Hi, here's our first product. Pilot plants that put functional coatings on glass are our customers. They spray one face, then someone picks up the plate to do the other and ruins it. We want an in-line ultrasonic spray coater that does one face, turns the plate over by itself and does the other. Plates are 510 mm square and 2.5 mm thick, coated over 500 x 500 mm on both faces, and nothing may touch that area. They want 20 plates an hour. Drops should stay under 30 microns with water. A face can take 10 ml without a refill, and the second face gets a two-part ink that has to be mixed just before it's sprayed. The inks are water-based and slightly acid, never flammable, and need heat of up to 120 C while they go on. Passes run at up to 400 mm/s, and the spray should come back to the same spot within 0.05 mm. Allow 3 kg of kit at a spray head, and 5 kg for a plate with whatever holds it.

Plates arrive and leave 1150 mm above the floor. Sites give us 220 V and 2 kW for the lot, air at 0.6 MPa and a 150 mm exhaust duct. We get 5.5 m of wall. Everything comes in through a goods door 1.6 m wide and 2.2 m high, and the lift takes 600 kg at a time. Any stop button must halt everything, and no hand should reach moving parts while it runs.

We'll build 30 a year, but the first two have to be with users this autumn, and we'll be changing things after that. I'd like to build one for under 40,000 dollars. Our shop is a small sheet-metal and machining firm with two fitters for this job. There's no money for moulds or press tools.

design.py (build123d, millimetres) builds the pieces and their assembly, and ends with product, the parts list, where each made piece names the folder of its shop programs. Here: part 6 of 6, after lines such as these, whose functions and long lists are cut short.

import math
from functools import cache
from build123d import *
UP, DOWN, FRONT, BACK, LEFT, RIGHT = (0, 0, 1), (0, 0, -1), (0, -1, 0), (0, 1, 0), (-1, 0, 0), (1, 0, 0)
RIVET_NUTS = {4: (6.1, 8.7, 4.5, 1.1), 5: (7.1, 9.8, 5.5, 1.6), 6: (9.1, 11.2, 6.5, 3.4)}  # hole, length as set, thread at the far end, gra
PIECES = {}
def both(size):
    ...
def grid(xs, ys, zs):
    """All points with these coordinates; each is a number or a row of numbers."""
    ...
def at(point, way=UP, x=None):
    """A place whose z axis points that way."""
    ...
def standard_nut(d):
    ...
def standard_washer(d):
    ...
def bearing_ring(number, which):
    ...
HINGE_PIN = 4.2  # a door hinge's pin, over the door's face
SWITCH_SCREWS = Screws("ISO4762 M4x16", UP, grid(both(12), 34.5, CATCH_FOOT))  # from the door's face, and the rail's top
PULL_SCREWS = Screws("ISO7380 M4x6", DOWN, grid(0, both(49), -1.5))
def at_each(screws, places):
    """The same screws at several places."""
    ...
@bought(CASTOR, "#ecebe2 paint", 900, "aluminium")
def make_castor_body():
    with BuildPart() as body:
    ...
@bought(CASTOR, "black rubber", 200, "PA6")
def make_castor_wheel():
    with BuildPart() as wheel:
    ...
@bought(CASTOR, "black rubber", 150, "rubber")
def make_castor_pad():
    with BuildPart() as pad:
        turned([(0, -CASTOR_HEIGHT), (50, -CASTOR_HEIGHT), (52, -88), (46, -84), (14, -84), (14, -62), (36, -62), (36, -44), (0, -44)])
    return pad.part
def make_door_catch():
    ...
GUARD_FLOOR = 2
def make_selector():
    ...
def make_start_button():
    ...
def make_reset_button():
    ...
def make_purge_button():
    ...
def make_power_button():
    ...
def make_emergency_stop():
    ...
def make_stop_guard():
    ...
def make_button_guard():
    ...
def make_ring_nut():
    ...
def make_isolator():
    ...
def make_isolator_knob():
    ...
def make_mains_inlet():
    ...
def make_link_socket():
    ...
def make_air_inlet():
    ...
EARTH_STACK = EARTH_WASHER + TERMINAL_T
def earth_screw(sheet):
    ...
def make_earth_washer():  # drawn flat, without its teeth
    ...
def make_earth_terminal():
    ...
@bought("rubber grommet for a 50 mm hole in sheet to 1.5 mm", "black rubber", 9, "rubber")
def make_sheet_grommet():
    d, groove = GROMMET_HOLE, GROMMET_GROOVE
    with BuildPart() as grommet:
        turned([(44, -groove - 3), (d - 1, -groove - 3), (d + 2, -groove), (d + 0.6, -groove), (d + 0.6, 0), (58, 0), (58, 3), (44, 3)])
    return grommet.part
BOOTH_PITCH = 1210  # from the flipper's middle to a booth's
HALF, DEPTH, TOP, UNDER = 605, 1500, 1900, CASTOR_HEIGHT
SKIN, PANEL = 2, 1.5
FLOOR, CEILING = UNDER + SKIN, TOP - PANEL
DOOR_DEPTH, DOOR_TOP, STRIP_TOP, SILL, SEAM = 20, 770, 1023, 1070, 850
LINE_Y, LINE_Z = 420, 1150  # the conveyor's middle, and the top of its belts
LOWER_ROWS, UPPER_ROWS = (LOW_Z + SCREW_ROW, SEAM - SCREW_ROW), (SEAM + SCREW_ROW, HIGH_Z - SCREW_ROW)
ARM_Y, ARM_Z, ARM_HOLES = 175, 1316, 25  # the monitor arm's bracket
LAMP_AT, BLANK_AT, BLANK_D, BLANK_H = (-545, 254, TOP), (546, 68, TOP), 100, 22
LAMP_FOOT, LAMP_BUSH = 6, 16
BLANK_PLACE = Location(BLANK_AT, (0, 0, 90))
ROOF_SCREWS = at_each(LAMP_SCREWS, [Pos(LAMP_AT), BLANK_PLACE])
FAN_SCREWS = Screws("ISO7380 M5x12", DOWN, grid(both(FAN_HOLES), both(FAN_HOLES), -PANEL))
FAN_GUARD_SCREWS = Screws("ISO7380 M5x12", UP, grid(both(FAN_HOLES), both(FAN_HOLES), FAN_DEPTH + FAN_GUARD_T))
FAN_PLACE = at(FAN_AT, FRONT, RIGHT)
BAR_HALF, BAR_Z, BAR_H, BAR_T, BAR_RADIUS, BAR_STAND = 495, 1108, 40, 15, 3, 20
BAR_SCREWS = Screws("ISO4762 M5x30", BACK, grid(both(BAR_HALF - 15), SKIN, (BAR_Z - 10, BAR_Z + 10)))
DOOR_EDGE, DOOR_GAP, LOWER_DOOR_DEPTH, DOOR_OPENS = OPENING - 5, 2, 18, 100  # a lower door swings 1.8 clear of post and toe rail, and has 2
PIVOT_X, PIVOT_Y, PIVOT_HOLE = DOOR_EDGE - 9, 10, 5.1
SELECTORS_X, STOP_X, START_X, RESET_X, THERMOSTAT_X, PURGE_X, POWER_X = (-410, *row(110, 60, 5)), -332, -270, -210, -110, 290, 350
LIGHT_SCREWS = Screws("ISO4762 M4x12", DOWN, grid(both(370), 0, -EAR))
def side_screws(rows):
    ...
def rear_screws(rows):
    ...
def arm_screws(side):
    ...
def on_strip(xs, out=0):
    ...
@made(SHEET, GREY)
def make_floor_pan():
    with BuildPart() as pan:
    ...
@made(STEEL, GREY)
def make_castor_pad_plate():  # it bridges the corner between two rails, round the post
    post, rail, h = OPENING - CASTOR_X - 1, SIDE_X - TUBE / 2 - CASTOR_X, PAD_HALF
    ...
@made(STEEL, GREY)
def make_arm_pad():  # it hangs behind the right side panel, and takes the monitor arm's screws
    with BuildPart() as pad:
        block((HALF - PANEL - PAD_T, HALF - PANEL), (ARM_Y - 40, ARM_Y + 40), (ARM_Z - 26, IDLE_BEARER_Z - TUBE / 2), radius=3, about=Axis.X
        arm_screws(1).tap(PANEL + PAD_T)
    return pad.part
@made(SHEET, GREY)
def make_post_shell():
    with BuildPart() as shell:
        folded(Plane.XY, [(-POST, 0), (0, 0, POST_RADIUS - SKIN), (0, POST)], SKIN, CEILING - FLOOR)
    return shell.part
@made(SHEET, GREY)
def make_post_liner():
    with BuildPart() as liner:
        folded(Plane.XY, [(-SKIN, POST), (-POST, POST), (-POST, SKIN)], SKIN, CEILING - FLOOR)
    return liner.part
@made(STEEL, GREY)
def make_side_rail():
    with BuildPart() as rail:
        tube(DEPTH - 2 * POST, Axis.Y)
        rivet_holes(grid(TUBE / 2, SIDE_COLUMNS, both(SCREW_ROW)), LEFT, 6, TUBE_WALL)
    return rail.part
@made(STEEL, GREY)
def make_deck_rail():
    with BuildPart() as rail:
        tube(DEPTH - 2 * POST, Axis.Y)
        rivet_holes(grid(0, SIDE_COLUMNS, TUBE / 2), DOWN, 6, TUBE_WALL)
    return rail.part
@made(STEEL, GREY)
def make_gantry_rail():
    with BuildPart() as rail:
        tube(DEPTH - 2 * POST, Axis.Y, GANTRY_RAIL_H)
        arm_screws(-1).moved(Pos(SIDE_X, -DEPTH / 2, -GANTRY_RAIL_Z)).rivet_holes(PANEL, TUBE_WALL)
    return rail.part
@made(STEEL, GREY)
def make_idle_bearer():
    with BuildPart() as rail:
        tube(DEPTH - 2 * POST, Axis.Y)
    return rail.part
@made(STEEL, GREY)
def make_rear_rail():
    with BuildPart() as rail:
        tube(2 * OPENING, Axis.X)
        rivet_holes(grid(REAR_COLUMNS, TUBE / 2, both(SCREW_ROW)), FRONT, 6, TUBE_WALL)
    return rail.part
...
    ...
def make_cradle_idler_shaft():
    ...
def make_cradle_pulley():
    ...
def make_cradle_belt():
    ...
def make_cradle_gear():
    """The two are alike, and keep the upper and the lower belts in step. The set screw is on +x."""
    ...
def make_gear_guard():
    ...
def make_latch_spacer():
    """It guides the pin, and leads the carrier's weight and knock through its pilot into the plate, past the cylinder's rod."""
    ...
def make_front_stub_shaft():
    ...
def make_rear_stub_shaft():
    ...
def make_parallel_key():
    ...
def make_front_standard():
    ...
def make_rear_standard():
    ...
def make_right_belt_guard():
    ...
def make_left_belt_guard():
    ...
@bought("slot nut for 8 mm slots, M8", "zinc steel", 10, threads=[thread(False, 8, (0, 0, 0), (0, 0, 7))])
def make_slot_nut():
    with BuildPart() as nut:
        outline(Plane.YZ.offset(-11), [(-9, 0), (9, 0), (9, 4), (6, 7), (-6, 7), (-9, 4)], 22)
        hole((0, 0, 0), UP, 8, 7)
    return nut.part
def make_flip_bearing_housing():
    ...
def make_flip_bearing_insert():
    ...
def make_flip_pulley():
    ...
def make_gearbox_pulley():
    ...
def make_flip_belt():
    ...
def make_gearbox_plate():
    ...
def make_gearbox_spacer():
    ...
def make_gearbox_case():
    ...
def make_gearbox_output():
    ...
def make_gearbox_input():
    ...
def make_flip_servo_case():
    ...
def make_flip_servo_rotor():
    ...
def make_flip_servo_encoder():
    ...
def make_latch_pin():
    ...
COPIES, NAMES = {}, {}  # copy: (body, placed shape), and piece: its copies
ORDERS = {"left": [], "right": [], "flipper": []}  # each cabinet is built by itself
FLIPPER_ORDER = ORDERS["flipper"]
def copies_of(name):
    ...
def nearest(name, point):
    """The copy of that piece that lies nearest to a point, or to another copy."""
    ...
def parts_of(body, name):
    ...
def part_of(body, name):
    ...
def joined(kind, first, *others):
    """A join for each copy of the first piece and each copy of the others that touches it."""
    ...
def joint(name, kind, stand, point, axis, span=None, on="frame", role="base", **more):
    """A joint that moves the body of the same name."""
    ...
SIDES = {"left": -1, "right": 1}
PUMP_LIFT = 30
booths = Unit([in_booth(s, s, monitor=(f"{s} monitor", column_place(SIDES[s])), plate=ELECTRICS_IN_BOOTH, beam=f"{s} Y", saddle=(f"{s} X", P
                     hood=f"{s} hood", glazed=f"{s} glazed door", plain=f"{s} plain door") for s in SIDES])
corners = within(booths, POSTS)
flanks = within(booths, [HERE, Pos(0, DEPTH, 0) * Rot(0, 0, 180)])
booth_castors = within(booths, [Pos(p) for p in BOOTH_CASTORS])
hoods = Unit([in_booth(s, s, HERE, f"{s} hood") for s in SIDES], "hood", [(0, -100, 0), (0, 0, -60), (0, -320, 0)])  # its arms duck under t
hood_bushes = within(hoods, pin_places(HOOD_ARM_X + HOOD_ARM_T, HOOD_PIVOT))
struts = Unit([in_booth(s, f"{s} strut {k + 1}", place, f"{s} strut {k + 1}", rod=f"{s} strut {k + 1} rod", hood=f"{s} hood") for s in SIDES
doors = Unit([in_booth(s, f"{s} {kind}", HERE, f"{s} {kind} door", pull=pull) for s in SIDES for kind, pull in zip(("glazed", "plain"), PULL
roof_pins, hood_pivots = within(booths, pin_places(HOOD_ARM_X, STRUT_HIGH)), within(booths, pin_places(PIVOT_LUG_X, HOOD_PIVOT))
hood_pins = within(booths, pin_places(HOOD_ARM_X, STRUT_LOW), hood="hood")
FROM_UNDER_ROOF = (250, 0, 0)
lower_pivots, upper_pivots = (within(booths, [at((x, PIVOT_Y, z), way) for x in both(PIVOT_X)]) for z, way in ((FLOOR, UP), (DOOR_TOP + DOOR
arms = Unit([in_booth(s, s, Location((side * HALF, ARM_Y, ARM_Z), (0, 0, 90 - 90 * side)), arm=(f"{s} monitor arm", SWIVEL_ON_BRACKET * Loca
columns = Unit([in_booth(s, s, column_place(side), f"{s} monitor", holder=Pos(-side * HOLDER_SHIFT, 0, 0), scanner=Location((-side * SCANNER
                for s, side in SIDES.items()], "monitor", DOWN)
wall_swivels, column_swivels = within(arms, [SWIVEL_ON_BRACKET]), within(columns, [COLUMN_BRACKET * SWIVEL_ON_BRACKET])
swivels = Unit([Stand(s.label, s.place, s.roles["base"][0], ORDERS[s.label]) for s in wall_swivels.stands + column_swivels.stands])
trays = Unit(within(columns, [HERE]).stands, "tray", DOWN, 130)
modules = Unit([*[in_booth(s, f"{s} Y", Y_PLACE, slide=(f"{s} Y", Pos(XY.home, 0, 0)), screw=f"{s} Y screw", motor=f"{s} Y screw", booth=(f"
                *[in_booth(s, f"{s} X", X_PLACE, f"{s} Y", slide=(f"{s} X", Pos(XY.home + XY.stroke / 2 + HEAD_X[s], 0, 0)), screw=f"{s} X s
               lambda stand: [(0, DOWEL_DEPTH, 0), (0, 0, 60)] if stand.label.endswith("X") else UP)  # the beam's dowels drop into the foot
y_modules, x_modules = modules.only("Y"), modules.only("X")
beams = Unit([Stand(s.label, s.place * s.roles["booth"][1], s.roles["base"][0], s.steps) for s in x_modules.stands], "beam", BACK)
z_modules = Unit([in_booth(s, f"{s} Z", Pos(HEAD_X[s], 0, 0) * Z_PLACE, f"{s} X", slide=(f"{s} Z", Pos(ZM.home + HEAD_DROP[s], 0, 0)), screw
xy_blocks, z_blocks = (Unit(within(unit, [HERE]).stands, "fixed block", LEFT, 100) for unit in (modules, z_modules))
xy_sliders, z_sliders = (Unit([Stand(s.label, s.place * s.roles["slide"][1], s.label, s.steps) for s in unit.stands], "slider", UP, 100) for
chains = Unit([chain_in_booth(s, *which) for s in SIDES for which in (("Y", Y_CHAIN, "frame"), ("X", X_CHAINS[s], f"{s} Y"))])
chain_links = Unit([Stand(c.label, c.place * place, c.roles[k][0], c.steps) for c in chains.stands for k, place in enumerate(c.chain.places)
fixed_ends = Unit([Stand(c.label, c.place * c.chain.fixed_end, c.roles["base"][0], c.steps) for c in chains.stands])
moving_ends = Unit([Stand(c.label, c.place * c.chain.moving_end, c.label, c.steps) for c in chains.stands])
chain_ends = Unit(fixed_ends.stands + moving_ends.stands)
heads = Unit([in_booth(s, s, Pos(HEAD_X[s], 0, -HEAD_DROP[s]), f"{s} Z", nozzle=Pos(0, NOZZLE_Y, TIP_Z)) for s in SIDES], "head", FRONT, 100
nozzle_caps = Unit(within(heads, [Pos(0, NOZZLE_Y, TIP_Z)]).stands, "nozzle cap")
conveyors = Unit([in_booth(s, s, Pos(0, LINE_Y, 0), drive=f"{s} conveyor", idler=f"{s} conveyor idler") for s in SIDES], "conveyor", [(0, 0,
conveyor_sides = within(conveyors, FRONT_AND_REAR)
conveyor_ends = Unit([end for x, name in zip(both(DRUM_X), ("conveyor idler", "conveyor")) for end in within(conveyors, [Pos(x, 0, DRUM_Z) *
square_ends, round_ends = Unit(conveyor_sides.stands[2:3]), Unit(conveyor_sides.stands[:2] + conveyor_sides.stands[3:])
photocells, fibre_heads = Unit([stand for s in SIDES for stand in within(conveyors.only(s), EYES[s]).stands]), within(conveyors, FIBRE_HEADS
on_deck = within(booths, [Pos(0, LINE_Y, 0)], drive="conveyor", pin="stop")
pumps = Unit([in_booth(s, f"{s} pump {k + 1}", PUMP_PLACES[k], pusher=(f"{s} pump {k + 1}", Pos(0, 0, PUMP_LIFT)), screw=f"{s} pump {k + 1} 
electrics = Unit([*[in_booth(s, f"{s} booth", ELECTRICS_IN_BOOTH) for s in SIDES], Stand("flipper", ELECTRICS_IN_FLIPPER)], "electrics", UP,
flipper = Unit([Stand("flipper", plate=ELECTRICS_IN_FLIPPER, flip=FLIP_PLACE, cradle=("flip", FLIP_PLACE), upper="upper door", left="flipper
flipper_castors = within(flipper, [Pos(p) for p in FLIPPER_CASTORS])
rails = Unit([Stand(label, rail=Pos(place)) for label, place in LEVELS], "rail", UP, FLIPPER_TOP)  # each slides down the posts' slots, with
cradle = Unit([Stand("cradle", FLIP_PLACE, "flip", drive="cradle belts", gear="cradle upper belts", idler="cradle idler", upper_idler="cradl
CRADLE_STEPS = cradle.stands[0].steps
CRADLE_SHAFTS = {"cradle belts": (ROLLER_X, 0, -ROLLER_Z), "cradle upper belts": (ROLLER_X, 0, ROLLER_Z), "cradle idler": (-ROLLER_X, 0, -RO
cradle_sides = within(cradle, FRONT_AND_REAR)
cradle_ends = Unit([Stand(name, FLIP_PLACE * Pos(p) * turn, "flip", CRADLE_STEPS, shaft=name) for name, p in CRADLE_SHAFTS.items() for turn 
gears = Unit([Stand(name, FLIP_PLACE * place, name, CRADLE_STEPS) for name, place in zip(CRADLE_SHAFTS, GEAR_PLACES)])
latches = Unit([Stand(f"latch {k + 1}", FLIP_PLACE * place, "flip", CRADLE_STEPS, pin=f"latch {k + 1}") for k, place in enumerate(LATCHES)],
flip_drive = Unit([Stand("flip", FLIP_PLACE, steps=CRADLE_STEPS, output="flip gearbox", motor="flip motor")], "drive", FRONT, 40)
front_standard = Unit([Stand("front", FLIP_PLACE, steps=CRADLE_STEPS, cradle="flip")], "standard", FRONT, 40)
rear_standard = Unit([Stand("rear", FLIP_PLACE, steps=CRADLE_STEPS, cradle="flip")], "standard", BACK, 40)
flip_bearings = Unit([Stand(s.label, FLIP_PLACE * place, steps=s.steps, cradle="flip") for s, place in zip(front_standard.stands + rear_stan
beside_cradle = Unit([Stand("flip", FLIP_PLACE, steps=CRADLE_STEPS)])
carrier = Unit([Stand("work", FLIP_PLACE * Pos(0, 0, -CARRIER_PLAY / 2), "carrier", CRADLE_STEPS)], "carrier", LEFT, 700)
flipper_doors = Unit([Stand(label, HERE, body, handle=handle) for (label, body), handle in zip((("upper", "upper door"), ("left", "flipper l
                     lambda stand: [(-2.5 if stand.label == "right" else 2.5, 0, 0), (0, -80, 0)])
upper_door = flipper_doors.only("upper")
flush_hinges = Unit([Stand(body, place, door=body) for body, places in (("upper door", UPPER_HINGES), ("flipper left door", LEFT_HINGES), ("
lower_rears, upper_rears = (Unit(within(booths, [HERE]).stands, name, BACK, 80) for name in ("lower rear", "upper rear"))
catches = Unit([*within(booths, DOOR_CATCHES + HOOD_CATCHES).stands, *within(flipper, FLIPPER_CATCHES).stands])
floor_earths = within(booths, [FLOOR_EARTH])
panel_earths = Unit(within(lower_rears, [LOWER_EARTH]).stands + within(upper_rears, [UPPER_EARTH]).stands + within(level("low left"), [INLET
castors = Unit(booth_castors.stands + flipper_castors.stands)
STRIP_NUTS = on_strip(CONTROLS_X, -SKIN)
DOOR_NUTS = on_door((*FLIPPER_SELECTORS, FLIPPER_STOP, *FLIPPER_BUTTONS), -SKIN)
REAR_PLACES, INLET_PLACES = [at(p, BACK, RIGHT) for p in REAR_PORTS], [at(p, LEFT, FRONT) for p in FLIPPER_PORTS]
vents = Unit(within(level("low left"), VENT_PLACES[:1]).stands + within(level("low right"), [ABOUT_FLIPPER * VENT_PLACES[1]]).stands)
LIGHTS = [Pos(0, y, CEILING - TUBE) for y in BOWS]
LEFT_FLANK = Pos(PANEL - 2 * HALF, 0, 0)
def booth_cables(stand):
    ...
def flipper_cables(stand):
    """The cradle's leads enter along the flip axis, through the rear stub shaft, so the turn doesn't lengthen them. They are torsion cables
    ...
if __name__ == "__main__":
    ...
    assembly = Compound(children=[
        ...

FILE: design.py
        *z_modules.screw(ZM.carriage_screws, "slide"),  # Cap screw M3x8
        *z_modules.put(make_z_ball_screw(), ZM.on_axis(0), LEFT, 360, "screw"),  # Z ball screw
        *z_modules.put(make_z_ball_nut(), on="slide", along=True),  # Z ball nut
        *z_modules.screw(ZM.nut_screws, "slide"),  # Cap screw M4x20
        *z_blocks.put(make_z_fixed_block()),  # Z fixed block

        *z_blocks.put(make_z_buffer(), ZM.buffers[0], RIGHT, 10),  # Z buffer
        *z_modules.screw(ZM.fixed_screws),  # Countersunk screw M5x16
        *z_modules.put(bearing_ring(ZM.fixed, "outer"), ZM.on_axis(0, LEFT), LEFT),  # Bearing 7000 outer ring
        *z_modules.put(bearing_ring(ZM.fixed, "inner"), ZM.on_axis(0, LEFT), on="screw", along=True),  # Bearing 7000 inner ring
        *z_modules.put(bearing_ring(ZM.fixed, "outer"), ZM.on_axis(-ZM.bearing_width, LEFT), LEFT),  # Bearing 7000 outer ring
        *z_modules.put(bearing_ring(ZM.fixed, "inner"), ZM.on_axis(-ZM.bearing_width, LEFT), on="screw", along=True),  # Bearing 7000 inner ring
        *z_modules.put(make_z_lock_nut(), ZM.on_axis(ZM.pair, LEFT), LEFT, on="screw"),  # Z lock nut
        *z_modules.put(make_z_shim(), ZM.on_axis(ZM.pair, LEFT), LEFT),  # Z shim
        *z_modules.put(bearing_ring(ZM.tail, "outer"), ZM.on_axis(ZM.length), RIGHT),  # Bearing 608 outer ring
        *z_modules.put(bearing_ring(ZM.tail, "inner"), ZM.on_axis(ZM.length), on="screw", along=True),  # Bearing 608 inner ring
        *z_modules.put(make_z_tail_block(), way=RIGHT),  # Z tail block
        *z_modules.screw(ZM.tail_screws),  # Countersunk screw M5x16
        *z_modules.put(make_z_buffer(), ZM.buffers[1], LEFT, 8),  # Z buffer
        *z_modules.put(make_z_cover()),  # Z cover
        *z_modules.screw(ZM.cover_screws),  # Button screw M3x6
        *z_modules.put(make_z_motor_mount(), way=LEFT),  # Z motor mount
        *z_modules.put(make_z_coupling(), ZM.on_axis(ZM.coupling_at, LEFT), LEFT, on="screw"),  # Z coupling
        *z_modules.put(make_z_servo_case(), ZM.on_axis(ZM.motor_face), LEFT),  # Z servo case
        *z_modules.put(make_z_servo_encoder(), ZM.on_axis(ZM.motor_face), along=True),  # Z servo encoder
        *z_modules.put(make_z_servo_rotor(), ZM.on_axis(ZM.motor_face), on="motor", along=True),  # Z servo rotor
        *z_modules.screw(ZM.motor_screws),  # Cap screw M5x75
        *z_modules.put(make_limit_sensor(), ZM.sensor_places, FRONT),  # Limit sensor
        *z_modules.screw(ZM.sensor_screws),  # Cap screw M3x10
        *z_modules.put(make_z_adapter(), way=BACK, on="booth"),  # Z adapter
        *z_modules.screw(Z_FEET, "booth"),  # Countersunk screw M5x16
        *z_modules.put(make_x_chain_arm(), way=BACK, on="booth"),  # X chain arm
        *z_modules.screw(CHAIN_ARM_SCREWS, "booth"),  # Button screw M4x10
        *booths.screw(ADAPTER_SCREWS, "saddle"),  # Cap screw M5x20
        *booths.only("right").put(make_feed_mixer(), way=FRONT, on="saddle"),  # Feed mixer
        *booths.only("right").screw(MIXER_SCREWS, "saddle"),  # Cap screw M5x30
        *chain_ends.rivet_nuts(CHAIN_END_SCREWS, CHAIN_FOOT_T),  # Rivet nut M4
        *fixed_ends.put(make_chain_fixed_end(), travel=30),  # Chain fixed end
        *moving_ends.put(make_chain_moving_end(), travel=30),  # Chain moving end
        *chain_ends.only("X").screw(CHAIN_END_SCREWS),  # Button screw M4x12
        *chain_ends.only("Y").screw(CHAIN_END_SCREWS, travel=36, then=(0, 100, 0)),  # Button screw M4x12
        *chain_links.put(make_chain_link(), way="opened"),  # Chain link

        *heads.put(make_horn(), on="nozzle"),  # Horn
        *heads.put(make_stack_sleeve(), (0, 0, STACK + ROOT_RADIUS), on="nozzle"),  # Stack sleeve
        *heads.put(make_piezo_ring(), (0, 0, LAYERS[0]), on="nozzle"),  # Piezo ring
        *heads.put(make_electrode(), ELECTRODES[0], on="nozzle"),  # Electrode
        *heads.put(make_piezo_ring(), (0, 0, LAYERS[1]), on="nozzle"),  # Piezo ring
        *heads.put(make_electrode(), ELECTRODES[1], on="nozzle"),  # Electrode
        *heads.put(make_rear_mass(), on="nozzle"),  # Rear mass
        *heads.put(make_node_ring(), (0, 0, NODE - RING_GAP / 2), DOWN, on="nozzle"),  # Node ring
        *heads.put(make_node_ring(), (0, 0, STACK + RING_GAP / 2), on="nozzle"),  # Node ring
        *heads.put(make_feed_ring(), (0, 0, sum(FEED_GROOVE) / 2), on="nozzle"),  # Feed ring
        *heads.put(make_nozzle_cup(), way=DOWN, on="nozzle"),  # Nozzle cup
        *nozzle_caps.put(make_nozzle_cap()),  # Nozzle cap
        *nozzle_caps.put(make_nozzle_socket(), at(SOCKET_AT, RIGHT), RIGHT),  # Nozzle socket
        *heads.screw(CAP_SCREWS, "nozzle"),  # Cap screw M3x35
        *heads.put(make_gas_cap(), way=DOWN, on="nozzle"),  # Gas cap
        *heads.put(make_liquid_fitting(), (0, 0, CAP_TOP), on="nozzle"),  # Liquid fitting
        *heads.put(make_gas_elbow(), at((-GAS_CAP_D / 2, 0, GAS_PORT_Z), LEFT, UP), LEFT, on="nozzle"),  # Gas elbow
        *heads.put(make_nozzle_clamp()),  # Nozzle clamp
        *heads.screw(PINCH_SCREW),  # Cap screw M4x20
        *heads.put(make_head_plate(), way=BACK),  # Head plate
        *heads.screw(CLAMP_SCREWS),  # Countersunk screw M4x16
        *heads.put(make_gas_valve(), way=FRONT),  # Gas valve
        *heads.screw(GAS_VALVE_SCREWS),  # Cap screw M3x20
        *heads.put(make_gas_throttle(), way=FRONT),  # Gas throttle
        *heads.screw(THROTTLE_SCREWS),  # Cap screw M3x12
        *booths.screw(HEAD_SCREWS, "head"),  # Cap screw M5x16

        *booths.put(make_chamber_light(), LIGHTS[0], DOWN, 40),  # Chamber light
        *booths.put(make_chamber_light(), LIGHTS[1], DOWN, 40),  # Chamber light
        *booths.screw(at_each(LIGHT_SCREWS, LIGHTS)),  # Cap screw M4x12
        *booths.put(make_teal_band(), way=FRONT, travel=120),  # Teal band
        *catches.put(make_door_catch(), travel=20),  # Door catch
        *catches.screw(SWITCH_SCREWS, travel=60),  # Cap screw M4x16
        *booths.put(make_selector(), on_strip(SELECTORS_X), FRONT),  # Selector
        *booths.put(make_stop_guard(), on_strip(STOP_X), FRONT),  # Stop guard
        *booths.put(make_emergency_stop(), on_strip(STOP_X, GUARD_FLOOR), FRONT, 90),  # Emergency stop
        *booths.put(make_start_button(), on_strip(START_X), FRONT),  # Start button
        *booths.put(make_reset_button(), on_strip(RESET_X), FRONT),  # Reset button
        *booths.put(make_purge_button(), on_strip(PURGE_X), FRONT),  # Purge button
        *booths.put(make_button_guard(), on_strip(POWER_X), FRONT),  # Button guard
        *booths.put(make_power_button(), on_strip(POWER_X, GUARD_FLOOR), FRONT, 70),  # Power button
        *booths.put(make_ring_nut(), STRIP_NUTS, BACK),  # Ring nut
        *booths.put(make_temperature_controller(), on_strip(THERMOSTAT_X), FRONT, 80),  # Temperature controller
        *booths.put(make_controller_clip(), on_strip(THERMOSTAT_X), [(0, 90, 0), (0, 0, -230)]),  # Controller clip
        *doors.only("glazed").put(make_glazed_door()),  # Glazed door
        *doors.only("plain").put(make_plain_door()),  # Plain door
        *doors.only("glazed").put(make_door_glass(), way=BACK),  # Door glass
        *doors.put(make_flush_pull(), on="pull"),  # Flush pull
        *doors.put(make_pull_pocket(), on="pull", along=True),  # Pull pocket
        *doors.screw(PULL_SCREWS, "pull"),  # Button screw M4x6
        *booths.put(make_pivot_washer(), grid(both(PIVOT_X), PIVOT_Y, FLOOR), FRONT, 30),  # Pivot washer
        *lower_pivots.put(make_door_pivot(), travel=70),  # Door pivot
        *upper_pivots.put(make_upper_pivot(), travel=70),  # Upper pivot
        *booths.put(standard_nut(5), [at((x, PIVOT_Y, UNDER), DOWN) for x in both(PIVOT_X)], DOWN),  # Lock nut M5
        *booths.put(standard_nut(5), grid(both(PIVOT_X), PIVOT_Y, DOOR_TOP + DOOR_GAP + SKIN), [(0, 0, 20), (0, 120, 0)]),  # Lock nut M5
        *struts.put(make_strut_cylinder(), travel=30),  # Strut cylinder
        *struts.put(make_strut_rod(), on="rod", along=True),  # Strut rod
        *roof_pins.put(make_strut_pin(), way=[(0, 0, 30), FROM_UNDER_ROOF]),  # Strut pin
        *roof_pins.put(standard_nut(6), at((0, 0, -LUG_T), DOWN), [(0, 0, -30), FROM_UNDER_ROOF]),  # Lock nut M6
        *hoods.put(make_hood()),  # Hood
        *hoods.put(make_hood_arm(), HOOD_ARMS, BACK),  # Hood arm
        *hood_bushes.put(make_hood_bush(), way=DOWN, travel=20),  # Hood bush
        *hoods.put(make_hood_glass(), way=BACK, travel=120),  # Hood glass
        *hoods.put(make_handle_post(), grid(both(BAR_HALF - 15), 0, BAR_Z), FRONT),  # Handle post
        *hoods.put(make_handle_bar(), way=FRONT),  # Handle bar
        *hoods.screw(BAR_SCREWS),  # Cap screw M5x30
        *hood_pivots.put(standard_washer(8), (0, 0, PIVOT_LUG_X - HOOD_ARM_X), [(0, 0, 30), FROM_UNDER_ROOF]),  # Washer M8
        *hood_pivots.put(make_strut_pin(), way=[(0, 0, 30), FROM_UNDER_ROOF]),  # Strut pin
        *hood_pivots.put(standard_nut(6), at((0, 0, -LUG_T), DOWN), [(0, 0, -30), FROM_UNDER_ROOF]),  # Lock nut M6
        *hood_pins.put(make_strut_pin(), travel=30, on="hood"),  # Strut pin
        *booths.put(make_lower_side_panel(), way=RIGHT),  # Lower side panel
        *booths.put(make_lower_side_panel(), LEFT_FLANK, LEFT),  # Lower side panel
        *booths.put(make_upper_side_panel(), way=RIGHT, travel=130),  # Upper side panel
        *booths.put(make_upper_side_panel(), LEFT_FLANK, LEFT, 130),  # Upper side panel
        *booths.put(make_rating_plate(), way=LEFT),  # Rating plate
        *flanks.screw(side_screws(LOWER_ROWS + UPPER_ROWS)),  # Button screw M6x14
        *booths.only("left").screw(arm_screws(1)),  # Button screw M6x14
        *booths.only("right").screw(arm_screws(-1)),  # Button screw M6x14
        *on_deck.put(make_gear_motor_case(), CONVEYOR_MOTOR_PLACE, BACK),  # Gear motor case
        *on_deck.put(make_gear_motor_output(), CONVEYOR_MOTOR_PLACE, on="drive", along=True),  # Gear motor output
        *on_deck.screw(GEAR_MOTOR_SCREWS.moved(CONVEYOR_MOTOR_PLACE)),  # Cap screw M4x50
        *on_deck.put(make_bearing_cap(), CAP_PLACE, FRONT),  # Bearing cap
        *on_deck.screw(BEARING_CAP_SCREWS.moved(CAP_PLACE)),  # Button screw M4x12
        *on_deck.only("right").put(make_entry_block(), ENTRY_PLACE, FRONT),  # Entry block
        *on_deck.only("right").screw(ENTRY_SCREWS.moved(ENTRY_PLACE)),  # Cap screw M5x20
        *lower_rears.put(make_lower_rear_panel()),  # Lower rear panel
        *lower_rears.put(make_isolator(), REAR_PLACES[0], BACK),  # Isolator
        *lower_rears.put(make_isolator_knob(), REAR_PLACES[0], along=True),  # Isolator knob
        *lower_rears.put(make_mains_inlet(), REAR_PLACES[1], BACK),  # Mains inlet
        *lower_rears.put(make_link_socket(), REAR_PLACES[2:4], BACK),  # Link socket
        *lower_rears.put(make_air_inlet(), REAR_PLACES[4], BACK),  # Air inlet
        *lower_rears.put(make_ring_nut(), [place * Pos(0, 0, -PANEL) for place in REAR_PLACES], FRONT),  # Ring nut
        *upper_rears.put(make_upper_rear_panel()),  # Upper rear panel
        *upper_rears.put(make_exhaust_spigot(), FAN_PLACE * at((0, 0, -PANEL), DOWN), BACK),  # Exhaust spigot
        *upper_rears.put(make_fan(), FAN_PLACE, FRONT),  # Fan
        *upper_rears.put(make_fan_guard(), FAN_PLACE, along=True),  # Fan guard
        *upper_rears.screw(FAN_SCREWS.moved(FAN_PLACE)),  # Button screw M5x12
        *upper_rears.screw(FAN_GUARD_SCREWS.moved(FAN_PLACE)),  # Button screw M5x12
        *panel_earths.screw(earth_screw(PANEL)),  # Button screw M5x12
        *panel_earths.put(make_earth_washer()),  # Earth washer
        *panel_earths.put(make_earth_terminal()),  # Earth terminal
        *panel_earths.nuts(earth_screw(PANEL), PANEL + EARTH_STACK),  # Lock nut M5
        *booths.screw(rear_screws(LOWER_ROWS + UPPER_ROWS)),  # Button screw M6x14
        *booths.rivet_nuts(ROOF_SCREWS, LAMP_FOOT),  # Rivet nut M4
        *booths.put(make_lamp_pole(), LAMP_AT),  # Lamp pole
        *booths.put(make_lamp_lens(), LAMP_AT, along=True),  # Lamp lens
        *booths.put(make_lamp_blank(), BLANK_PLACE),  # Lamp blank
        *booths.screw(ROOF_SCREWS, travel=40),  # Cap screw M4x14
        *arms.put(make_arm_bracket(), way=RIGHT),  # Arm bracket
        *arms.screw(WALL_SCREWS),  # Cap screw M6x25
        *wall_swivels.only("left").screw(PEGS[-1]),  # Cap screw M5x10
        *wall_swivels.only("right").screw(PEGS[1]),  # Cap screw M5x10
        *wall_swivels.put(make_friction_washer()),  # Friction washer
        *arms.put(make_monitor_arm(), on="arm"),  # Monitor arm
        *columns.put(make_monitor_column()),  # Monitor column
        *columns.rivet_nuts(TRAY_SCREWS, TRAY_ARM_T),  # Rivet nut M6
        *columns.rivet_nuts(HOLDER_SCREWS, SKIN),  # Rivet nut M5
        *columns.put(make_column_sleeve(), [at(p, FRONT) for p in COLUMN_SCREWS.under(BRACKET_T)], BACK),  # Column sleeve
        *columns.put(make_arm_bracket(), COLUMN_BRACKET, BACK),  # Arm bracket
        *column_swivels.only("left").screw(PEGS[-1]),  # Cap screw M5x10
        *column_swivels.only("right").screw(PEGS[1]),  # Cap screw M5x10
        *column_swivels.put(make_friction_washer()),  # Friction washer
        *columns.put(make_monitor_plate(), way=FRONT),  # Monitor plate
        *columns.screw(COLUMN_SCREWS),  # Cap screw M6x45
        *columns.put(make_monitor(), way=FRONT),  # Monitor
        *columns.put(make_monitor_screen(), along=True),  # Monitor screen
        *columns.screw(VESA_SCREWS),  # Cap screw M4x16
        *trays.put(make_tray_arm()),  # Tray arm
        *trays.put(make_keyboard_tray()),  # Keyboard tray
        *columns.screw(TRAY_SCREWS),  # Button screw M6x20
        *columns.put(make_scanner_holder(), way=BACK, on="holder"),  # Scanner holder
        *columns.screw(HOLDER_SCREWS),  # Button screw M5x12
        *columns.put(make_keyboard(), TRAY_TOP * Pos(KEYBOARD_AT), (0, -1, 6)),  # Keyboard
        *columns.put(make_mouse_pad(), TRAY_TOP * Pos(MOUSE_AT)),  # Mouse pad
        *columns.put(make_mouse(), TRAY_TOP * Pos(MOUSE_AT)),  # Mouse
        *columns.put(make_scanner(), on="scanner"),  # Scanner
        *swivels.put(make_friction_washer(), (0, 0, FRICTION_T + SWIVEL_GRIP)),  # Friction washer
        *swivels.put(make_disc_spring(), (0, 0, SWIVEL_LENGTH - DISC_FITTED)),  # Disc spring
        *swivels.put(make_swivel_pin()),  # Swivel pin

        *cradle.put(make_cradle_drive_shaft(), CRADLE_SHAFTS["cradle belts"], on="drive"),  # Cradle drive shaft
        *cradle.put(make_cradle_gear_shaft(), CRADLE_SHAFTS["cradle upper belts"], on="gear"),  # Cradle gear shaft
        *cradle.put(make_cradle_idler_shaft(), CRADLE_SHAFTS["cradle idler"], on="idler"),  # Cradle idler shaft
        *cradle.put(make_cradle_idler_shaft(), CRADLE_SHAFTS["cradle upper idler"], on="upper_idler"),  # Cradle idler shaft
        *cradle_ends.put(make_cradle_pulley(), PULLEY_PLACE, FRONT, 100, "shaft"),  # Cradle pulley
        *cradle_ends.screw(PULLEY_SCREW, "shaft"),  # Set screw M5x6
        *cradle_ends.put(bearing_ring("6001", "outer"), at((0, -CRADLE_IN, 0), FRONT), FRONT),  # Bearing 6001 outer ring
        *cradle_ends.put(bearing_ring("6001", "inner"), at((0, -CRADLE_IN, 0), FRONT), on="shaft", along=True),  # Bearing 6001 inner ring
        *cradle_sides.put(make_cradle_plate(), way=FRONT),  # Cradle plate
        *cradle_sides.put(make_belt_skid(), grid(0, 0, SKIDS_Z), BACK, 30),  # Belt skid
        *cradle_sides.screw(SKID_SCREWS),  # Cap screw M5x20
        *cradle.put(make_cradle_tie(), TIES, RIGHT, 200),  # Cradle tie
        *cradle_sides.screw(TIE_SCREWS),  # Cap screw M8x25
        *cradle_sides.put(make_cradle_belt(), grid(0, 0, both(ROLLER_Z)), "wound"),  # Cradle belt
        *gears.put(make_cradle_gear(), travel=30),  # Cradle gear
        *gears.screw(GEAR_SCREW),  # Set screw M5x6
        *cradle.put(make_gear_guard(), way=BACK),  # Gear guard
        *cradle.screw(GEAR_GUARD_SCREWS),  # Cap screw M4x12
        *cradle.put(make_gear_motor_case(), CRADLE_MOTOR_PLACE, FRONT),  # Gear motor case
        *cradle.put(make_gear_motor_output(), CRADLE_MOTOR_PLACE, on="drive", along=True),  # Gear motor output
        *cradle.screw(GEAR_MOTOR_SCREWS.moved(CRADLE_MOTOR_PLACE)),  # Cap screw M4x50
        *latches.put(make_cylinder_body()),  # Cylinder body
        *latches.put(make_cylinder_rod(), on="pin", along=True),  # Cylinder rod
        *latches.put(make_latch_pin(), (0, 0, CYLINDER_LENGTH + ROD_OUT), on="pin"),  # Latch pin
        *latches.put(make_latch_spacer()),  # Latch spacer
        *cradle.screw(at_each(LATCH_SCREWS, LATCHES)),  # Cap screw M4x100
        *cradle.put(make_cradle_photocell(), CRADLE_EYES, BACK, 20),  # Cradle photocell
        *cradle.put(make_front_stub_shaft(), way=FRONT),  # Front stub shaft
        *cradle.put(make_rear_stub_shaft(), FRONT_AND_REAR[1], BACK),  # Rear stub shaft
        *cradle_sides.screw(STUB_SCREWS),  # Cap screw M6x16
        *cradle.put(make_flip_lug(), way=BACK),  # Flip lug
        *cradle.screw(FLIP_LUG_SCREWS),  # Cap screw M6x75
        *cradle.put(make_sensor_magnet(), FLIP_MAGNET, BACK, 10),  # Sensor magnet
        *cradle.put(make_parallel_key(), travel=20),  # Parallel key
        *cradle.put(make_flip_pulley(), at((0, PULLEY_Y, 0), BACK, UP), FRONT, 80),  # Flip pulley
        *cradle.screw(KEY_SCREW),  # Set screw M6x6
        *flip_drive.put(make_gearbox_case(), GEARBOX_PLACE),  # Gearbox case
        *flip_drive.put(make_gearbox_output(), GEARBOX_PLACE, on="output", along=True),  # Gearbox output
        *flip_drive.put(make_gearbox_input(), FLIP_MOTOR_PLACE, on="motor", along=True),  # Gearbox input
        *flip_drive.put(make_flip_servo_case(), FLIP_MOTOR_PLACE, BACK),  # Flip servo case
        *flip_drive.put(make_flip_servo_encoder(), FLIP_MOTOR_PLACE, along=True),  # Flip servo encoder
        *flip_drive.put(make_flip_servo_rotor(), FLIP_MOTOR_PLACE, on="motor", along=True),  # Flip servo rotor
        *flip_drive.screw(FLIP_MOTOR_SCREWS.moved(GEARBOX_PLACE)),  # Cap screw M5x16
        *flip_drive.put(make_gearbox_plate(), way=FRONT),  # Gearbox plate

        *flip_drive.screw(GEARBOX_SCREWS.moved(GEARBOX_PLACE)),  # Cap screw M5x20
        *flip_drive.put(make_gearbox_pulley(), at((0, PULLEY_Y, -FLIP_CENTRES), BACK, UP), FRONT, on="output"),  # Gearbox pulley
        *beside_cradle.put(make_flip_belt(), way="wound"),  # Flip belt
        *beside_cradle.put(make_gearbox_spacer(), [at((p.X, FRONT_STANDARD, p.Z), BACK) for p in SPACER_SCREWS.points], FRONT),  # Gearbox spacer
        *front_standard.put(make_front_standard()),  # Front standard
        *beside_cradle.washers(SPACER_SCREWS),  # Washer M8
        *beside_cradle.screw(SPACER_SCREWS),  # Cap screw M8x80
        *rear_standard.put(make_rear_standard()),  # Rear standard
        *flip_bearings.put(make_flip_bearing_housing()),  # Flip bearing housing
        *flip_bearings.put(make_flip_bearing_insert(), on="cradle", along=True),  # Flip bearing insert
        *flip_bearings.screw(FLIP_BEARING_SCREWS),  # Cap screw M8x20
        *rear_standard.put(make_limit_sensor(), FLIP_SENSORS, FRONT),  # Limit sensor
        *rear_standard.screw(FLIP_SENSOR_SCREWS),  # Cap screw M3x12
        *rear_standard.put(make_stop_angle(), STOP_ANGLE_PLACE, FRONT),  # Stop angle
        *rear_standard.screw(STOP_ANGLE_SCREWS),  # Cap screw M8x16
        *rear_standard.put(make_buffer(), FLIP_BUFFERS, UP, 10),  # Buffer
        *carrier.put(make_carrier_base()),  # Carrier base
        *carrier.put(make_substrate()),  # Substrate
        *carrier.put(make_carrier_top()),  # Carrier top
        *carrier.screw(CARRIER_SCREWS),  # Countersunk screw M3x8
        *flipper.screw(STANDARD_SCREWS[0], "flip", 100),  # Cap screw M8x22
        *flipper.screw(STANDARD_SCREWS[1], "flip", 50, (170, 0, 0)),  # Cap screw M8x22
        *flipper.put(make_right_belt_guard(), way=RIGHT, travel=100, on="flip"),  # Right belt guard
        *flipper.put(make_left_belt_guard(), way=LEFT, travel=100, on="flip"),  # Left belt guard
        *flipper.screw(GUARD_SCREWS[0], "flip"),  # Button screw M5x10
        *flipper.screw(GUARD_SCREWS[1], "flip"),  # Button screw M5x10
        *flush_hinges.put(make_post_leaf()),  # Post leaf
        *flush_hinges.put(make_door_leaf(), on="door", along=True),  # Door leaf
        *flush_hinges.screw(POST_LEAF_SCREWS, travel=100),  # Countersunk screw M4x10
        *upper_door.put(make_flipper_upper_door()),  # Flipper upper door
        *flipper_doors.only("left").put(make_flipper_left_door()),  # Flipper left door
        *flipper_doors.only("right").put(make_flipper_right_door()),  # Flipper right door
        *flipper_doors.put(make_bow_handle(), on="handle"),  # Bow handle
        *flipper_doors.screw(HANDLE_SCREWS, "handle"),  # Cap screw M5x12
        *upper_door.put(make_touch_panel(), TOUCH_PANEL_PLACE, FRONT),  # Touch panel
        *upper_door.put(make_touch_screen(), TOUCH_PANEL_PLACE, along=True),  # Touch screen
        *upper_door.screw(TOUCH_PANEL_SCREWS.moved(TOUCH_PANEL_PLACE)),  # Button screw M4x8
        *upper_door.put(make_selector(), on_door(FLIPPER_SELECTORS), FRONT),  # Selector
        *upper_door.put(make_stop_guard(), on_door(FLIPPER_STOP), FRONT),  # Stop guard
        *upper_door.put(make_emergency_stop(), on_door(FLIPPER_STOP, GUARD_FLOOR), FRONT, 90),  # Emergency stop
        *upper_door.put(make_button_guard(), on_door(FLIPPER_BUTTONS), FRONT),  # Button guard
        *upper_door.put(make_power_button(), on_door(FLIPPER_BUTTONS, GUARD_FLOOR), FRONT, 70),  # Power button
        *upper_door.put(make_ring_nut(), DOOR_NUTS, BACK),  # Ring nut
        *flush_hinges.screw(DOOR_LEAF_SCREWS, "door", 24, (0, 0, -38.5)),  # Button screw M4x6
        *flipper.put(make_flipper_lid()),  # Flipper lid
        *flipper.screw(LID_SCREWS),  # Button screw M8x20
    ])

    # ==================================================================== joints, couples and drives
    joints, stops, loops, couples, drives = [], [], [], [], []

    def drive(name, case, moving, rated, peak, speed, **more):
        drives.append({"joint": name, "by": [nearest(case, moving), moving], "rated": rated, "peak": peak, "speed": speed, **more})

    def belt_couple(follower, driver, pulleys, belt):
        """One couple for each belt between the two shafts."""
        for pair in zip(parts_of(follower, pulleys[0]), parts_of(driver, pulleys[1])):
            couples.append({"follows": follower, "drive": driver, "between": list(pair), "belt": nearest(belt, pair[1])})

    # Thrust = torque x 2 pi x 0.9 / lead. The ranges run from buffer to buffer; the limit sensors trip just past the working stroke, with 9 mm (Z: 4.5) left to brake in
    for stand in modules.stands + z_modules.stands:
        name, base = stand.label, stand.roles["base"][0]
        m, size, servo, buffer = (ZM, "Z", "Z servo", "Z buffer") if name.endswith("Z") else (XY, "XY", "Servo", "Buffer")
        done = stand.roles["slide"][1].position.X - m.home
        joints.append(joint(name, "slide", stand, (0, 0, m.deck), RIGHT, (-done - m.over, m.stroke + m.over - done), base, "slide"))
        joints.append(joint(f"{name} screw", "hinge", stand, (0, 0, m.axis), RIGHT, on=base))
        stops += [{"joint": name, "at": end, "between": [part_of(name, f"{size} slider"), nearest(buffer, stand.point(pair[0].position))]} for end, pair in zip(joints[-2]["range"], m.buffers)]
        couples.append({"follows": f"{name} screw", "drive": name, "ratio": -360 / m.lead, "between": [part_of(f"{name} screw", f"{size} ball screw"), part_of(name, f"{size} ball nut")], "unit": True})
        if name.endswith("X"):
            joints.append(joint(f"{name} motor", "hinge", stand, (0, FOLD, m.axis), RIGHT, on=base))
            belt_couple(f"{name} motor", f"{name} screw", ("Motor pulley", "Screw pulley"), "X belt")
        drive(name, f"{servo} case", part_of(stand.roles["motor"][0], f"{servo} rotor"), 700, 2100, 50 * m.lead, brake=m is ZM)

    for stand in on_deck.stands:
        s = stand.label
        joints += [joint(f"{s} conveyor", "hinge", stand, (DRUM_X, 0, DRUM_Z), BACK), joint(f"{s} conveyor idler", "hinge", stand, (-DRUM_X, 0, DRUM_Z), BACK),
                   joint(f"{s} stop", "slide", stand, STOP_PLACE.position, UP, (0, CYLINDER_STROKE))]
        belt_couple(f"{s} conveyor idler", f"{s} conveyor", ("Conveyor pulley", "Conveyor pulley"), "Conveyor belt")
        drive(f"{s} conveyor", "Gear motor case", part_of(f"{s} conveyor", "Gear motor output"), 3, 4.5, 150)
        drive(f"{s} stop", "Cylinder body", part_of(f"{s} stop", "Cylinder rod"), 140, 180, 200)

    for stand in pumps.stands:
        name = stand.label
        joints += [joint(name, "slide", stand, (0, PUSHER_BACK, PUSHER_Z), UP, (-PUMP_LIFT, PUMP_STROKE - PUMP_LIFT), role="pusher"), joint(f"{name} screw", "hinge", stand, (0, LEAD_SCREW_Y, 0), UP)]
        couples.append({"follows": f"{name} screw", "drive": name, "ratio": -180, "between": [part_of(f"{name} screw", "Stepper lead screw"), part_of(name, "Lead nut")], "unit": True})
        drive(name, "Stepper case", part_of(f"{name} screw", "Stepper lead screw"), 150, 300, 5)

    for stand in booths.stands:
        s = stand.label
        joints.append(joint(f"{s} hood", "hinge", stand, HOOD_PIVOT, LEFT, (0, HOOD_OPENS)))
        for side, kind in zip(both(1), ("glazed", "plain")):
            joints.append(joint(f"{s} {kind} door", "hinge", stand, (side * PIVOT_X, PIVOT_Y, FLOOR), (0, 0, side), (0, DOOR_OPENS)))
    for stand in struts.stands:
        name = stand.label
        pair = [part_of(f"{name} rod", "Strut rod"), part_of(name, "Strut cylinder")]
        joints += [joint(name, "hinge", stand, (0, 0, 0), RIGHT), joint(f"{name} rod", "slide", stand, (0, 0, STRUT_LENGTH - 150), UP, (0, STRUT_OUT - STRUT_LENGTH), name, holds_by=pair)]
        loops.append({"between": [f"{name} rod", stand.roles["hood"][0]], "at": stand.point((0, 0, STRUT_LENGTH)), "axis": list(RIGHT)})

    for wall, column, side in zip(arms.stands, columns.stands, SIDES.values()):  # both swivels count outward and back
        arm, monitor, axis = wall.roles["arm"][0], column.roles["base"][0], (0, 0, side)
        swivels = ((arm, "frame", wall, (BRACKET_REACH, 0, 0), ARM_ANGLE + PEG_ANGLE, SWINGS[0]), (monitor, arm, column, (0, BRACKET_REACH, ARM_Z), 90 + MONITOR_TURN - ARM_ANGLE - PEG_ANGLE, SWINGS[1]))
        for name, on, stand, point, middle, swing in swivels:
            link, top = part_of(arm, "Monitor arm"), Vector(stand.point(point)) + Vector(0, 0, BRACKET_H / 2)
            joints.append(joint(name, "hinge", stand, point, axis, (middle - swing, middle + swing), on, holds_by=[nearest("Friction washer", top), link]))
            stops += [{"joint": name, "at": end, "between": [link, nearest("Cap screw M5x10", top)]} for end in joints[-1]["range"]]

    for stand in chains.stands:
        chain, before = stand.chain, stand.roles["base"][0]
        for k, place in enumerate(chain.places):
            name, bent = stand.roles[k][0], chain.bend(k)
            joints.append(joint(name, "hinge", stand, place.position, FRONT, (-BACK_BEND - bent, LINK_TURN + BACK_BEND - bent), before, limp=True))
            before = name
        loops.append({"between": [before, stand.label], "at": stand.point(chain.moving_end.position), "axis": stand.way(FRONT)})

    stand = cradle.stands[0]  # 1.27 N m x 40 x 2 would give 90 N m; the servo drive limits the torque, and the belt is sized for the brake's
    joints += [joint("flip", "hinge", stand, (0, 0, 0), BACK, (-OVERSWING, 180 + OVERSWING))]
    stops += [{"joint": "flip", "at": end, "between": ["Flip lug-1", nearest("Buffer", stand.point(place.position))]} for end, place in zip(joints[-1]["range"], FLIP_BUFFERS)]
    joints += [joint("flip gearbox", "hinge", stand, (0, GEARBOX_Y, -FLIP_CENTRES), BACK), joint("flip motor", "hinge", stand, (0, GEARBOX_Y + GEARBOX_LENGTH, -FLIP_CENTRES), BACK)]
    joints += [joint(name, "hinge", stand, point, BACK, on="flip") for name, point in CRADLE_SHAFTS.items()]
    joints.append(joint("carrier", "slide", stand, (0, 0, 0), RIGHT, both(BOOTH_PITCH), "flip", comes_out=True, after={"right stop": CYLINDER_STROKE}))
    stops.append({"joint": "carrier", "at": BOOTH_PITCH, "between": ["Carrier base-1", part_of("right stop", "Stop pin")]})
    belt_couple("flip gearbox", "flip", ("Gearbox pulley", "Flip pulley"), "Flip belt")
    couples.append({"follows": "flip motor", "drive": "flip gearbox", "ratio": GEARBOX_RATIO, "between": ["Gearbox input-1", "Gearbox output-1"], "unit": True})
    couples.append({"follows": "cradle upper belts", "drive": "cradle belts", "ratio": -1, "between": ["Cradle gear-2", "Cradle gear-1"]})
    belt_couple("cradle idler", "cradle belts", ("Cradle pulley", "Cradle pulley"), "Cradle belt")
    belt_couple("cradle upper idler", "cradle upper belts", ("Cradle pulley", "Cradle pulley"), "Cradle belt")
    drive("flip", "Flip servo case", "Flip servo rotor-1", 23, 54, 90, brake=True)
    drive("cradle belts", "Gear motor case", part_of("cradle belts", "Gear motor output"), 3, 4.5, 360)
    for stand in latches.stands:
        joints.append(joint(stand.label, "slide", stand, (0, 0, 0), UP, (0, CYLINDER_STROKE), "flip"))
        drive(stand.label, "Cylinder body", part_of(stand.label, "Cylinder rod"), 140, 180, 200)
    for name, side in (("upper door", -1), ("flipper left door", -1), ("flipper right door", 1)):
        joints.append(joint(name, "hinge", flipper.stands[0], (side * HINGE_X, FLIPPER_FRONT - HINGE_PIN, FRONT_RAILS[2]), (0, 0, side), (0, FLIPPER_DOOR_OPENS)))

    RAILS = ("Toe rail", "Sill rail", "Head rail", "Rear rail", "Side rail", "Deck rail", "Gantry rail", "Idle bearer")
    joins = [
        # the booth's frame is MIG welded, and its sheet is stitch welded to it
        *joined("weld", "Post liner", *RAILS, "Post shell", "Control strip", "Floor pan"), *joined("weld", "Floor pan", "Toe rail", "Rear rail", "Side rail", "Castor pad plate", "Bottle cup"),
        *joined("weld", "Roof", "Head rail", "Rear rail", "Side rail", "Post shell"), *joined("weld", "Roof bow", "Side rail"), *joined("weld", "Castor pad plate", "Toe rail", "Rear rail", "Side rail"),
        *joined("weld", "Gantry rail", "Y ledge", "Ledge gusset"), *joined("weld", "Idle bearer", "Idle ledge", "Arm pad"), *joined("weld", "Y ledge", "Ledge gusset", "Y chain trough"), *joined("weld", "Roof lug", "Roof bow"),
        *joined("weld", "Bulkhead", "Floor pan", "Side rail"), *joined("weld", "Deck apron", "Rear rail"),
        *joined("weld", "Hood", "Hood arm"), *joined("weld", "Tray arm", "Keyboard tray"), *joined("weld", "Exhaust spigot", "Upper rear panel"),
        *[join for d in RIVET_NUTS for join in joined("crimp", f"Rivet nut M{d}", *RAILS, "Roof bow", "Electrical plate", "Pump stand", "Monitor column")],
        *joined("crimp", "Rivet nut M4", "Canopy", "Roof", "Chain trough", "Y chain trough", "X chain arm", "Y chain arm"),
        # the panes and screens are bonded with polyurethane
        *joined("glue", "Monitor screen", "Monitor"), *joined("glue", "Touch screen", "Touch panel"), *joined("glue", "Rating plate", "Upper side panel"), *joined("glue", "Mouse pad", "Keyboard tray"),
        *joined("glue", "Hood glass", "Hood"), *joined("glue", "Door glass", "Glazed door"), *joined("glue", "Sensor magnet", "XY slider", "Z slider", "Flip lug"),
        *joined("clamp", "Y coupling", "XY ball screw", "Servo rotor"), *joined("clamp", "Z coupling", "Z ball screw", "Z servo rotor"), *joined("clamp", "Screw pulley", "XY ball screw"), *joined("clamp", "Motor pulley", "Servo rotor"),
        *joined("clamp", "Gearbox input", "Flip servo rotor"), *joined("clamp", "Gearbox pulley", "Gearbox output"), *joined("clamp", "Flip bearing insert", "Front stub shaft", "Rear stub shaft"), *joined("clamp", "Nozzle clamp", "Nozzle cap"),
        *joined("clamp", "Controller clip", "Temperature controller"),
        *joined("clamp", "DIN rail", "Circuit breaker", "Contactor", "Safety relay", "PLC", "Heater relay", "Terminal strip"),
        *joined("press", "Bearing 6000 inner ring", "XY ball screw"), *joined("press", "Bearing 608 inner ring", "Z ball screw"), *joined("press", "Deck grommet", "Deck"), *joined("press", "Sheet grommet", "Bulkhead", "Electrics shield"),
        *joined("press", "Bearing 7001 inner ring", "XY ball screw"), *joined("press", "Bearing 7000 inner ring", "Z ball screw"), *joined("press", "Beam dowel", "Beam"), *joined("press", "Hood bush", "Hood arm"),
        *joined("press", "Bearing 6001 inner ring", "Conveyor drive shaft", "Conveyor idler shaft", "Cradle drive shaft", "Cradle gear shaft", "Cradle idler shaft"),
        *joined("rests", "Keyboard", "Keyboard tray"), *joined("rests", "Mouse", "Mouse pad"), *joined("rests", "Scanner", "Scanner holder"), *joined("rests", "Drip tray", "Deck"), *joined("rests", "Supply bottle", "Floor pan"),
    ]

    bodies = {"frame": []}
    for copy, (body, _) in COPIES.items():
        bodies.setdefault(body, []).append(copy)

    def spraying(s):
        """Over the carrier's front, down, three passes from front to back, and home again."""
        start, end = (x - HEAD_X[s] for x in both(0.45 * COATED))
        ys = [NOZZLE_Y - LINE_Y + COATED * share for share in (0.3, 0, -0.3)]
        fed = [{pump.label: PUMP_LIFT * k / 3 for pump in pumps.only(s).stands} for k in (1, 2, 3)]
        moves = [{f"{s} X": start, f"{s} Y": ys[0], f"{s} Z": 140 - HEAD_DROP[s]}, {f"{s} X": end, **fed[0]}, {f"{s} Y": ys[1]}, {f"{s} X": start, **fed[1]}, {f"{s} Y": ys[2]}, {f"{s} X": end, **fed[2]},
                 {f"{s} X": 0, f"{s} Y": 0, f"{s} Z": 0}]
        return [step for k, move in enumerate(moves) for step in rolling(s, {name: value for earlier in moves[:k] for name, value in earlier.items()}, move, 0.4)]

    def rolling(s, pose, move, seconds):
        """A move of the gantry, with a step each time that a drag chain lays a link down or takes one up."""
        start, moved = {name: pose.get(name, 0) for name in move}, [c for c in chains.only(s).stands if c.label in move]
        laid = {(2 * LINK_PITCH * k - start[c.label]) / (move[c.label] - start[c.label]) for c in moved for k in range(-c.chain.links, c.chain.links)}
        shares, steps = [0, *sorted(share for share in laid if 0 < share < 1), 1], []
        for before, share in zip(shares, shares[1:]):
            now = {name: start[name] + share * (move[name] - start[name]) for name in move}
            now |= {c.roles[k][0]: angle for c in moved for k, angle in c.chain.rolled(now[c.label]).items()}
            steps.append({"move": {name: round(value, 4) for name, value in now.items()}, "seconds": round(seconds * (share - before), 3), "steady": True})
        return steps

    def carrying(to, s):
        return {"move": {"carrier": to, f"{s} conveyor": SIDES[s] * math.degrees(BOOTH_PITCH / (DRUM_D / 2 + BELT_T)) * (to != 0), "cradle belts": math.degrees(to / (ROLLER_D / 2 + BELT_T))}, "seconds": 0.8}

    def pins(out, *names):
        return {"move": {name: CYLINDER_STROKE * out for name in names}, "seconds": 0.2}

    show = [carrying(-BOOTH_PITCH, "left"), pins(1, "left stop", "latch 2"), *spraying("left"), pins(0, "left stop"), carrying(0, "left"),
            pins(1, "latch 1"), {"move": {"flip": 180}, "seconds": 1.2}, pins(0, "latch 1", "latch 2"),
            pins(1, "right stop"), carrying(-BOOTH_PITCH, "right"), *spraying("right")]

    def in_head(x, z):
        return heads.stands[0].point((x, 0, z), "nozzle")

    flows = [{"of": "water", "bar": 1, "in": in_head(0, CAP_TOP + 12), "out": in_head(0, 0.5), "bore": 0.8},
             {"of": "air", "bar": 1.5, "in": in_head(-GAS_CAP_D / 2 - 13, GAS_PORT_Z + 14), "out": in_head(GAS_MOUTH / 2 - 0.6, 3), "bore": 0.8}]

    product = {
        "name": "Ultrasonic coating line with flipper",
        "yearly": 30,

        "pieces": PIECES,
        "bodies": bodies,
        "joins": joins,
        "joints": joints,
        "stops": stops,
        "loops": loops,
        "couples": couples,
        "drives": drives,
        "tools": [*[{"on": part_of(f"{s.label} Z", "Head plate"), "at": s.point((0, NOZZLE_Y, TIP_Z), "head"), "payload_kg": 3} for s in booths.stands], {"on": "Carrier base-1", "at": [0, LINE_Y, FLIP_Z], "payload_kg": 5}],
        # Supply, in each cabinet: 220 V 10 A from the mains inlet, through isolator and breaker, feeds the fan (0.15 A), and through the filter the 24 V supply and, by the two
        #   contactors, the servo drives (2.8 A each, 9 A at peak; 1.5 mm2) and the heater. 24 V 14.6 A from the power supply feeds all the rest through the strip's fuse terminals (1 mm2).
        # Earth (2.5 mm2): from the inlet to the strip's earth terminals, and from there to a stud on the floor pan or base and on each panel that carries mains; the cables of fan and heater have an earth core.
        # X, Y, Z and flip servo: a servo drive each. One 9 mm hybrid cable holds power, encoder and, on Z and flip, the brake (24 V 0.3 A, from the drive's brake output).
        #   An axis's limit and home sensors have a core each in a 5 mm cable, and an input each on its drive.
        # Conveyor and cradle gear motors (2.5 A, 5 A at peak) and their encoders: the belt driver, 6 mm cable. Pump steppers (1.5 A): a stepper driver each, 5 mm cable.
        # Nozzle: the ultrasonic generator, 15 W, set by the PLC over RS485; 4 mm coaxial lead. Panel PC (1.7 A) and touch panel (0.5 A): the PLC's port and 24 V, 6 mm cable.
        # Heating plate (2.7 A, 7 mm cable): the heater relay, which the temperature controller works by the plate's thermocouple; the plate's own cut-out lies in series.
        # Gas, pump and 5/2 valves and signal lamp (0.13 A each), and lights (1 A): transistor outputs of the interface board, two for each 5/2 valve, 4 mm cables.
        # The flipper has the booths' board, with spare sockets. Air, 0.6 MPa: inlet, gas set, a 5/2 valve for each cylinder. Liquid: PTFE tube 3.2 x 1.6. Plugs, tees and cable ties are left out
        # Stop circuit, in two channels: all three emergency stops and all door sensors lie in series on the flipper's safety relay. Its instant outputs feed each booth's relay.
        #   Each relay's instant outputs make the servo drives brake, and stop the belt and stepper drivers. Its delayed outputs take the servos' torque off 0.5 s later,
        #   and drop two contactors in series. It won't reset unless both mirror contacts have closed.
        #   Two poles cut servo drives and heater, and the third the 24 V of belt and stepper drivers, generator and valves. The 5/2 valves keep their place without power, so a stop starts no stroke and doesn't drop the carrier. The PLC must start none in the 0.5 s before their 24 V goes.
        # Each 12-core link lead carries the loop through the booth's stop button and door sensors (4 cores), the outputs of the flipper's relay (2), the PLCs' "ready" and "carrier available" (2) and RS485 (2), and 0 V.
        "cables": [*[line for stand in booths.stands for line in booth_cables(stand)], *flipper_cables(flipper.stands[0])],
        # Set screws, rod pins, plain nuts, and all screws of the gantry and the cradle go in with thread locker.
        # "opened": a drag chain's links are sprung onto each other's pins. "wound": the flat belts are closed in place; the endless flip belt is laid round its pulleys
        #   before the front standard goes on; the endless X belt goes on together with its two pulleys
        "order": [{"group": "left booth", "steps": ORDERS["left"]}, {"put": ["@left booth"]},
                  {"group": "flipper", "steps": FLIPPER_ORDER}, {"put": ["@flipper"], "from": list(RIGHT), "travel": 200},
                  {"group": "right booth", "steps": ORDERS["right"]}, {"put": ["@right booth"], "from": list(RIGHT), "travel": 200}],
        "show": show,
        "spec": {"grams": 975000, "volts": 220, "watts": 2000, "flows": flows, "hot": dict.fromkeys(copies_of("Heating plate"), HOT_DEGREES)},
    }
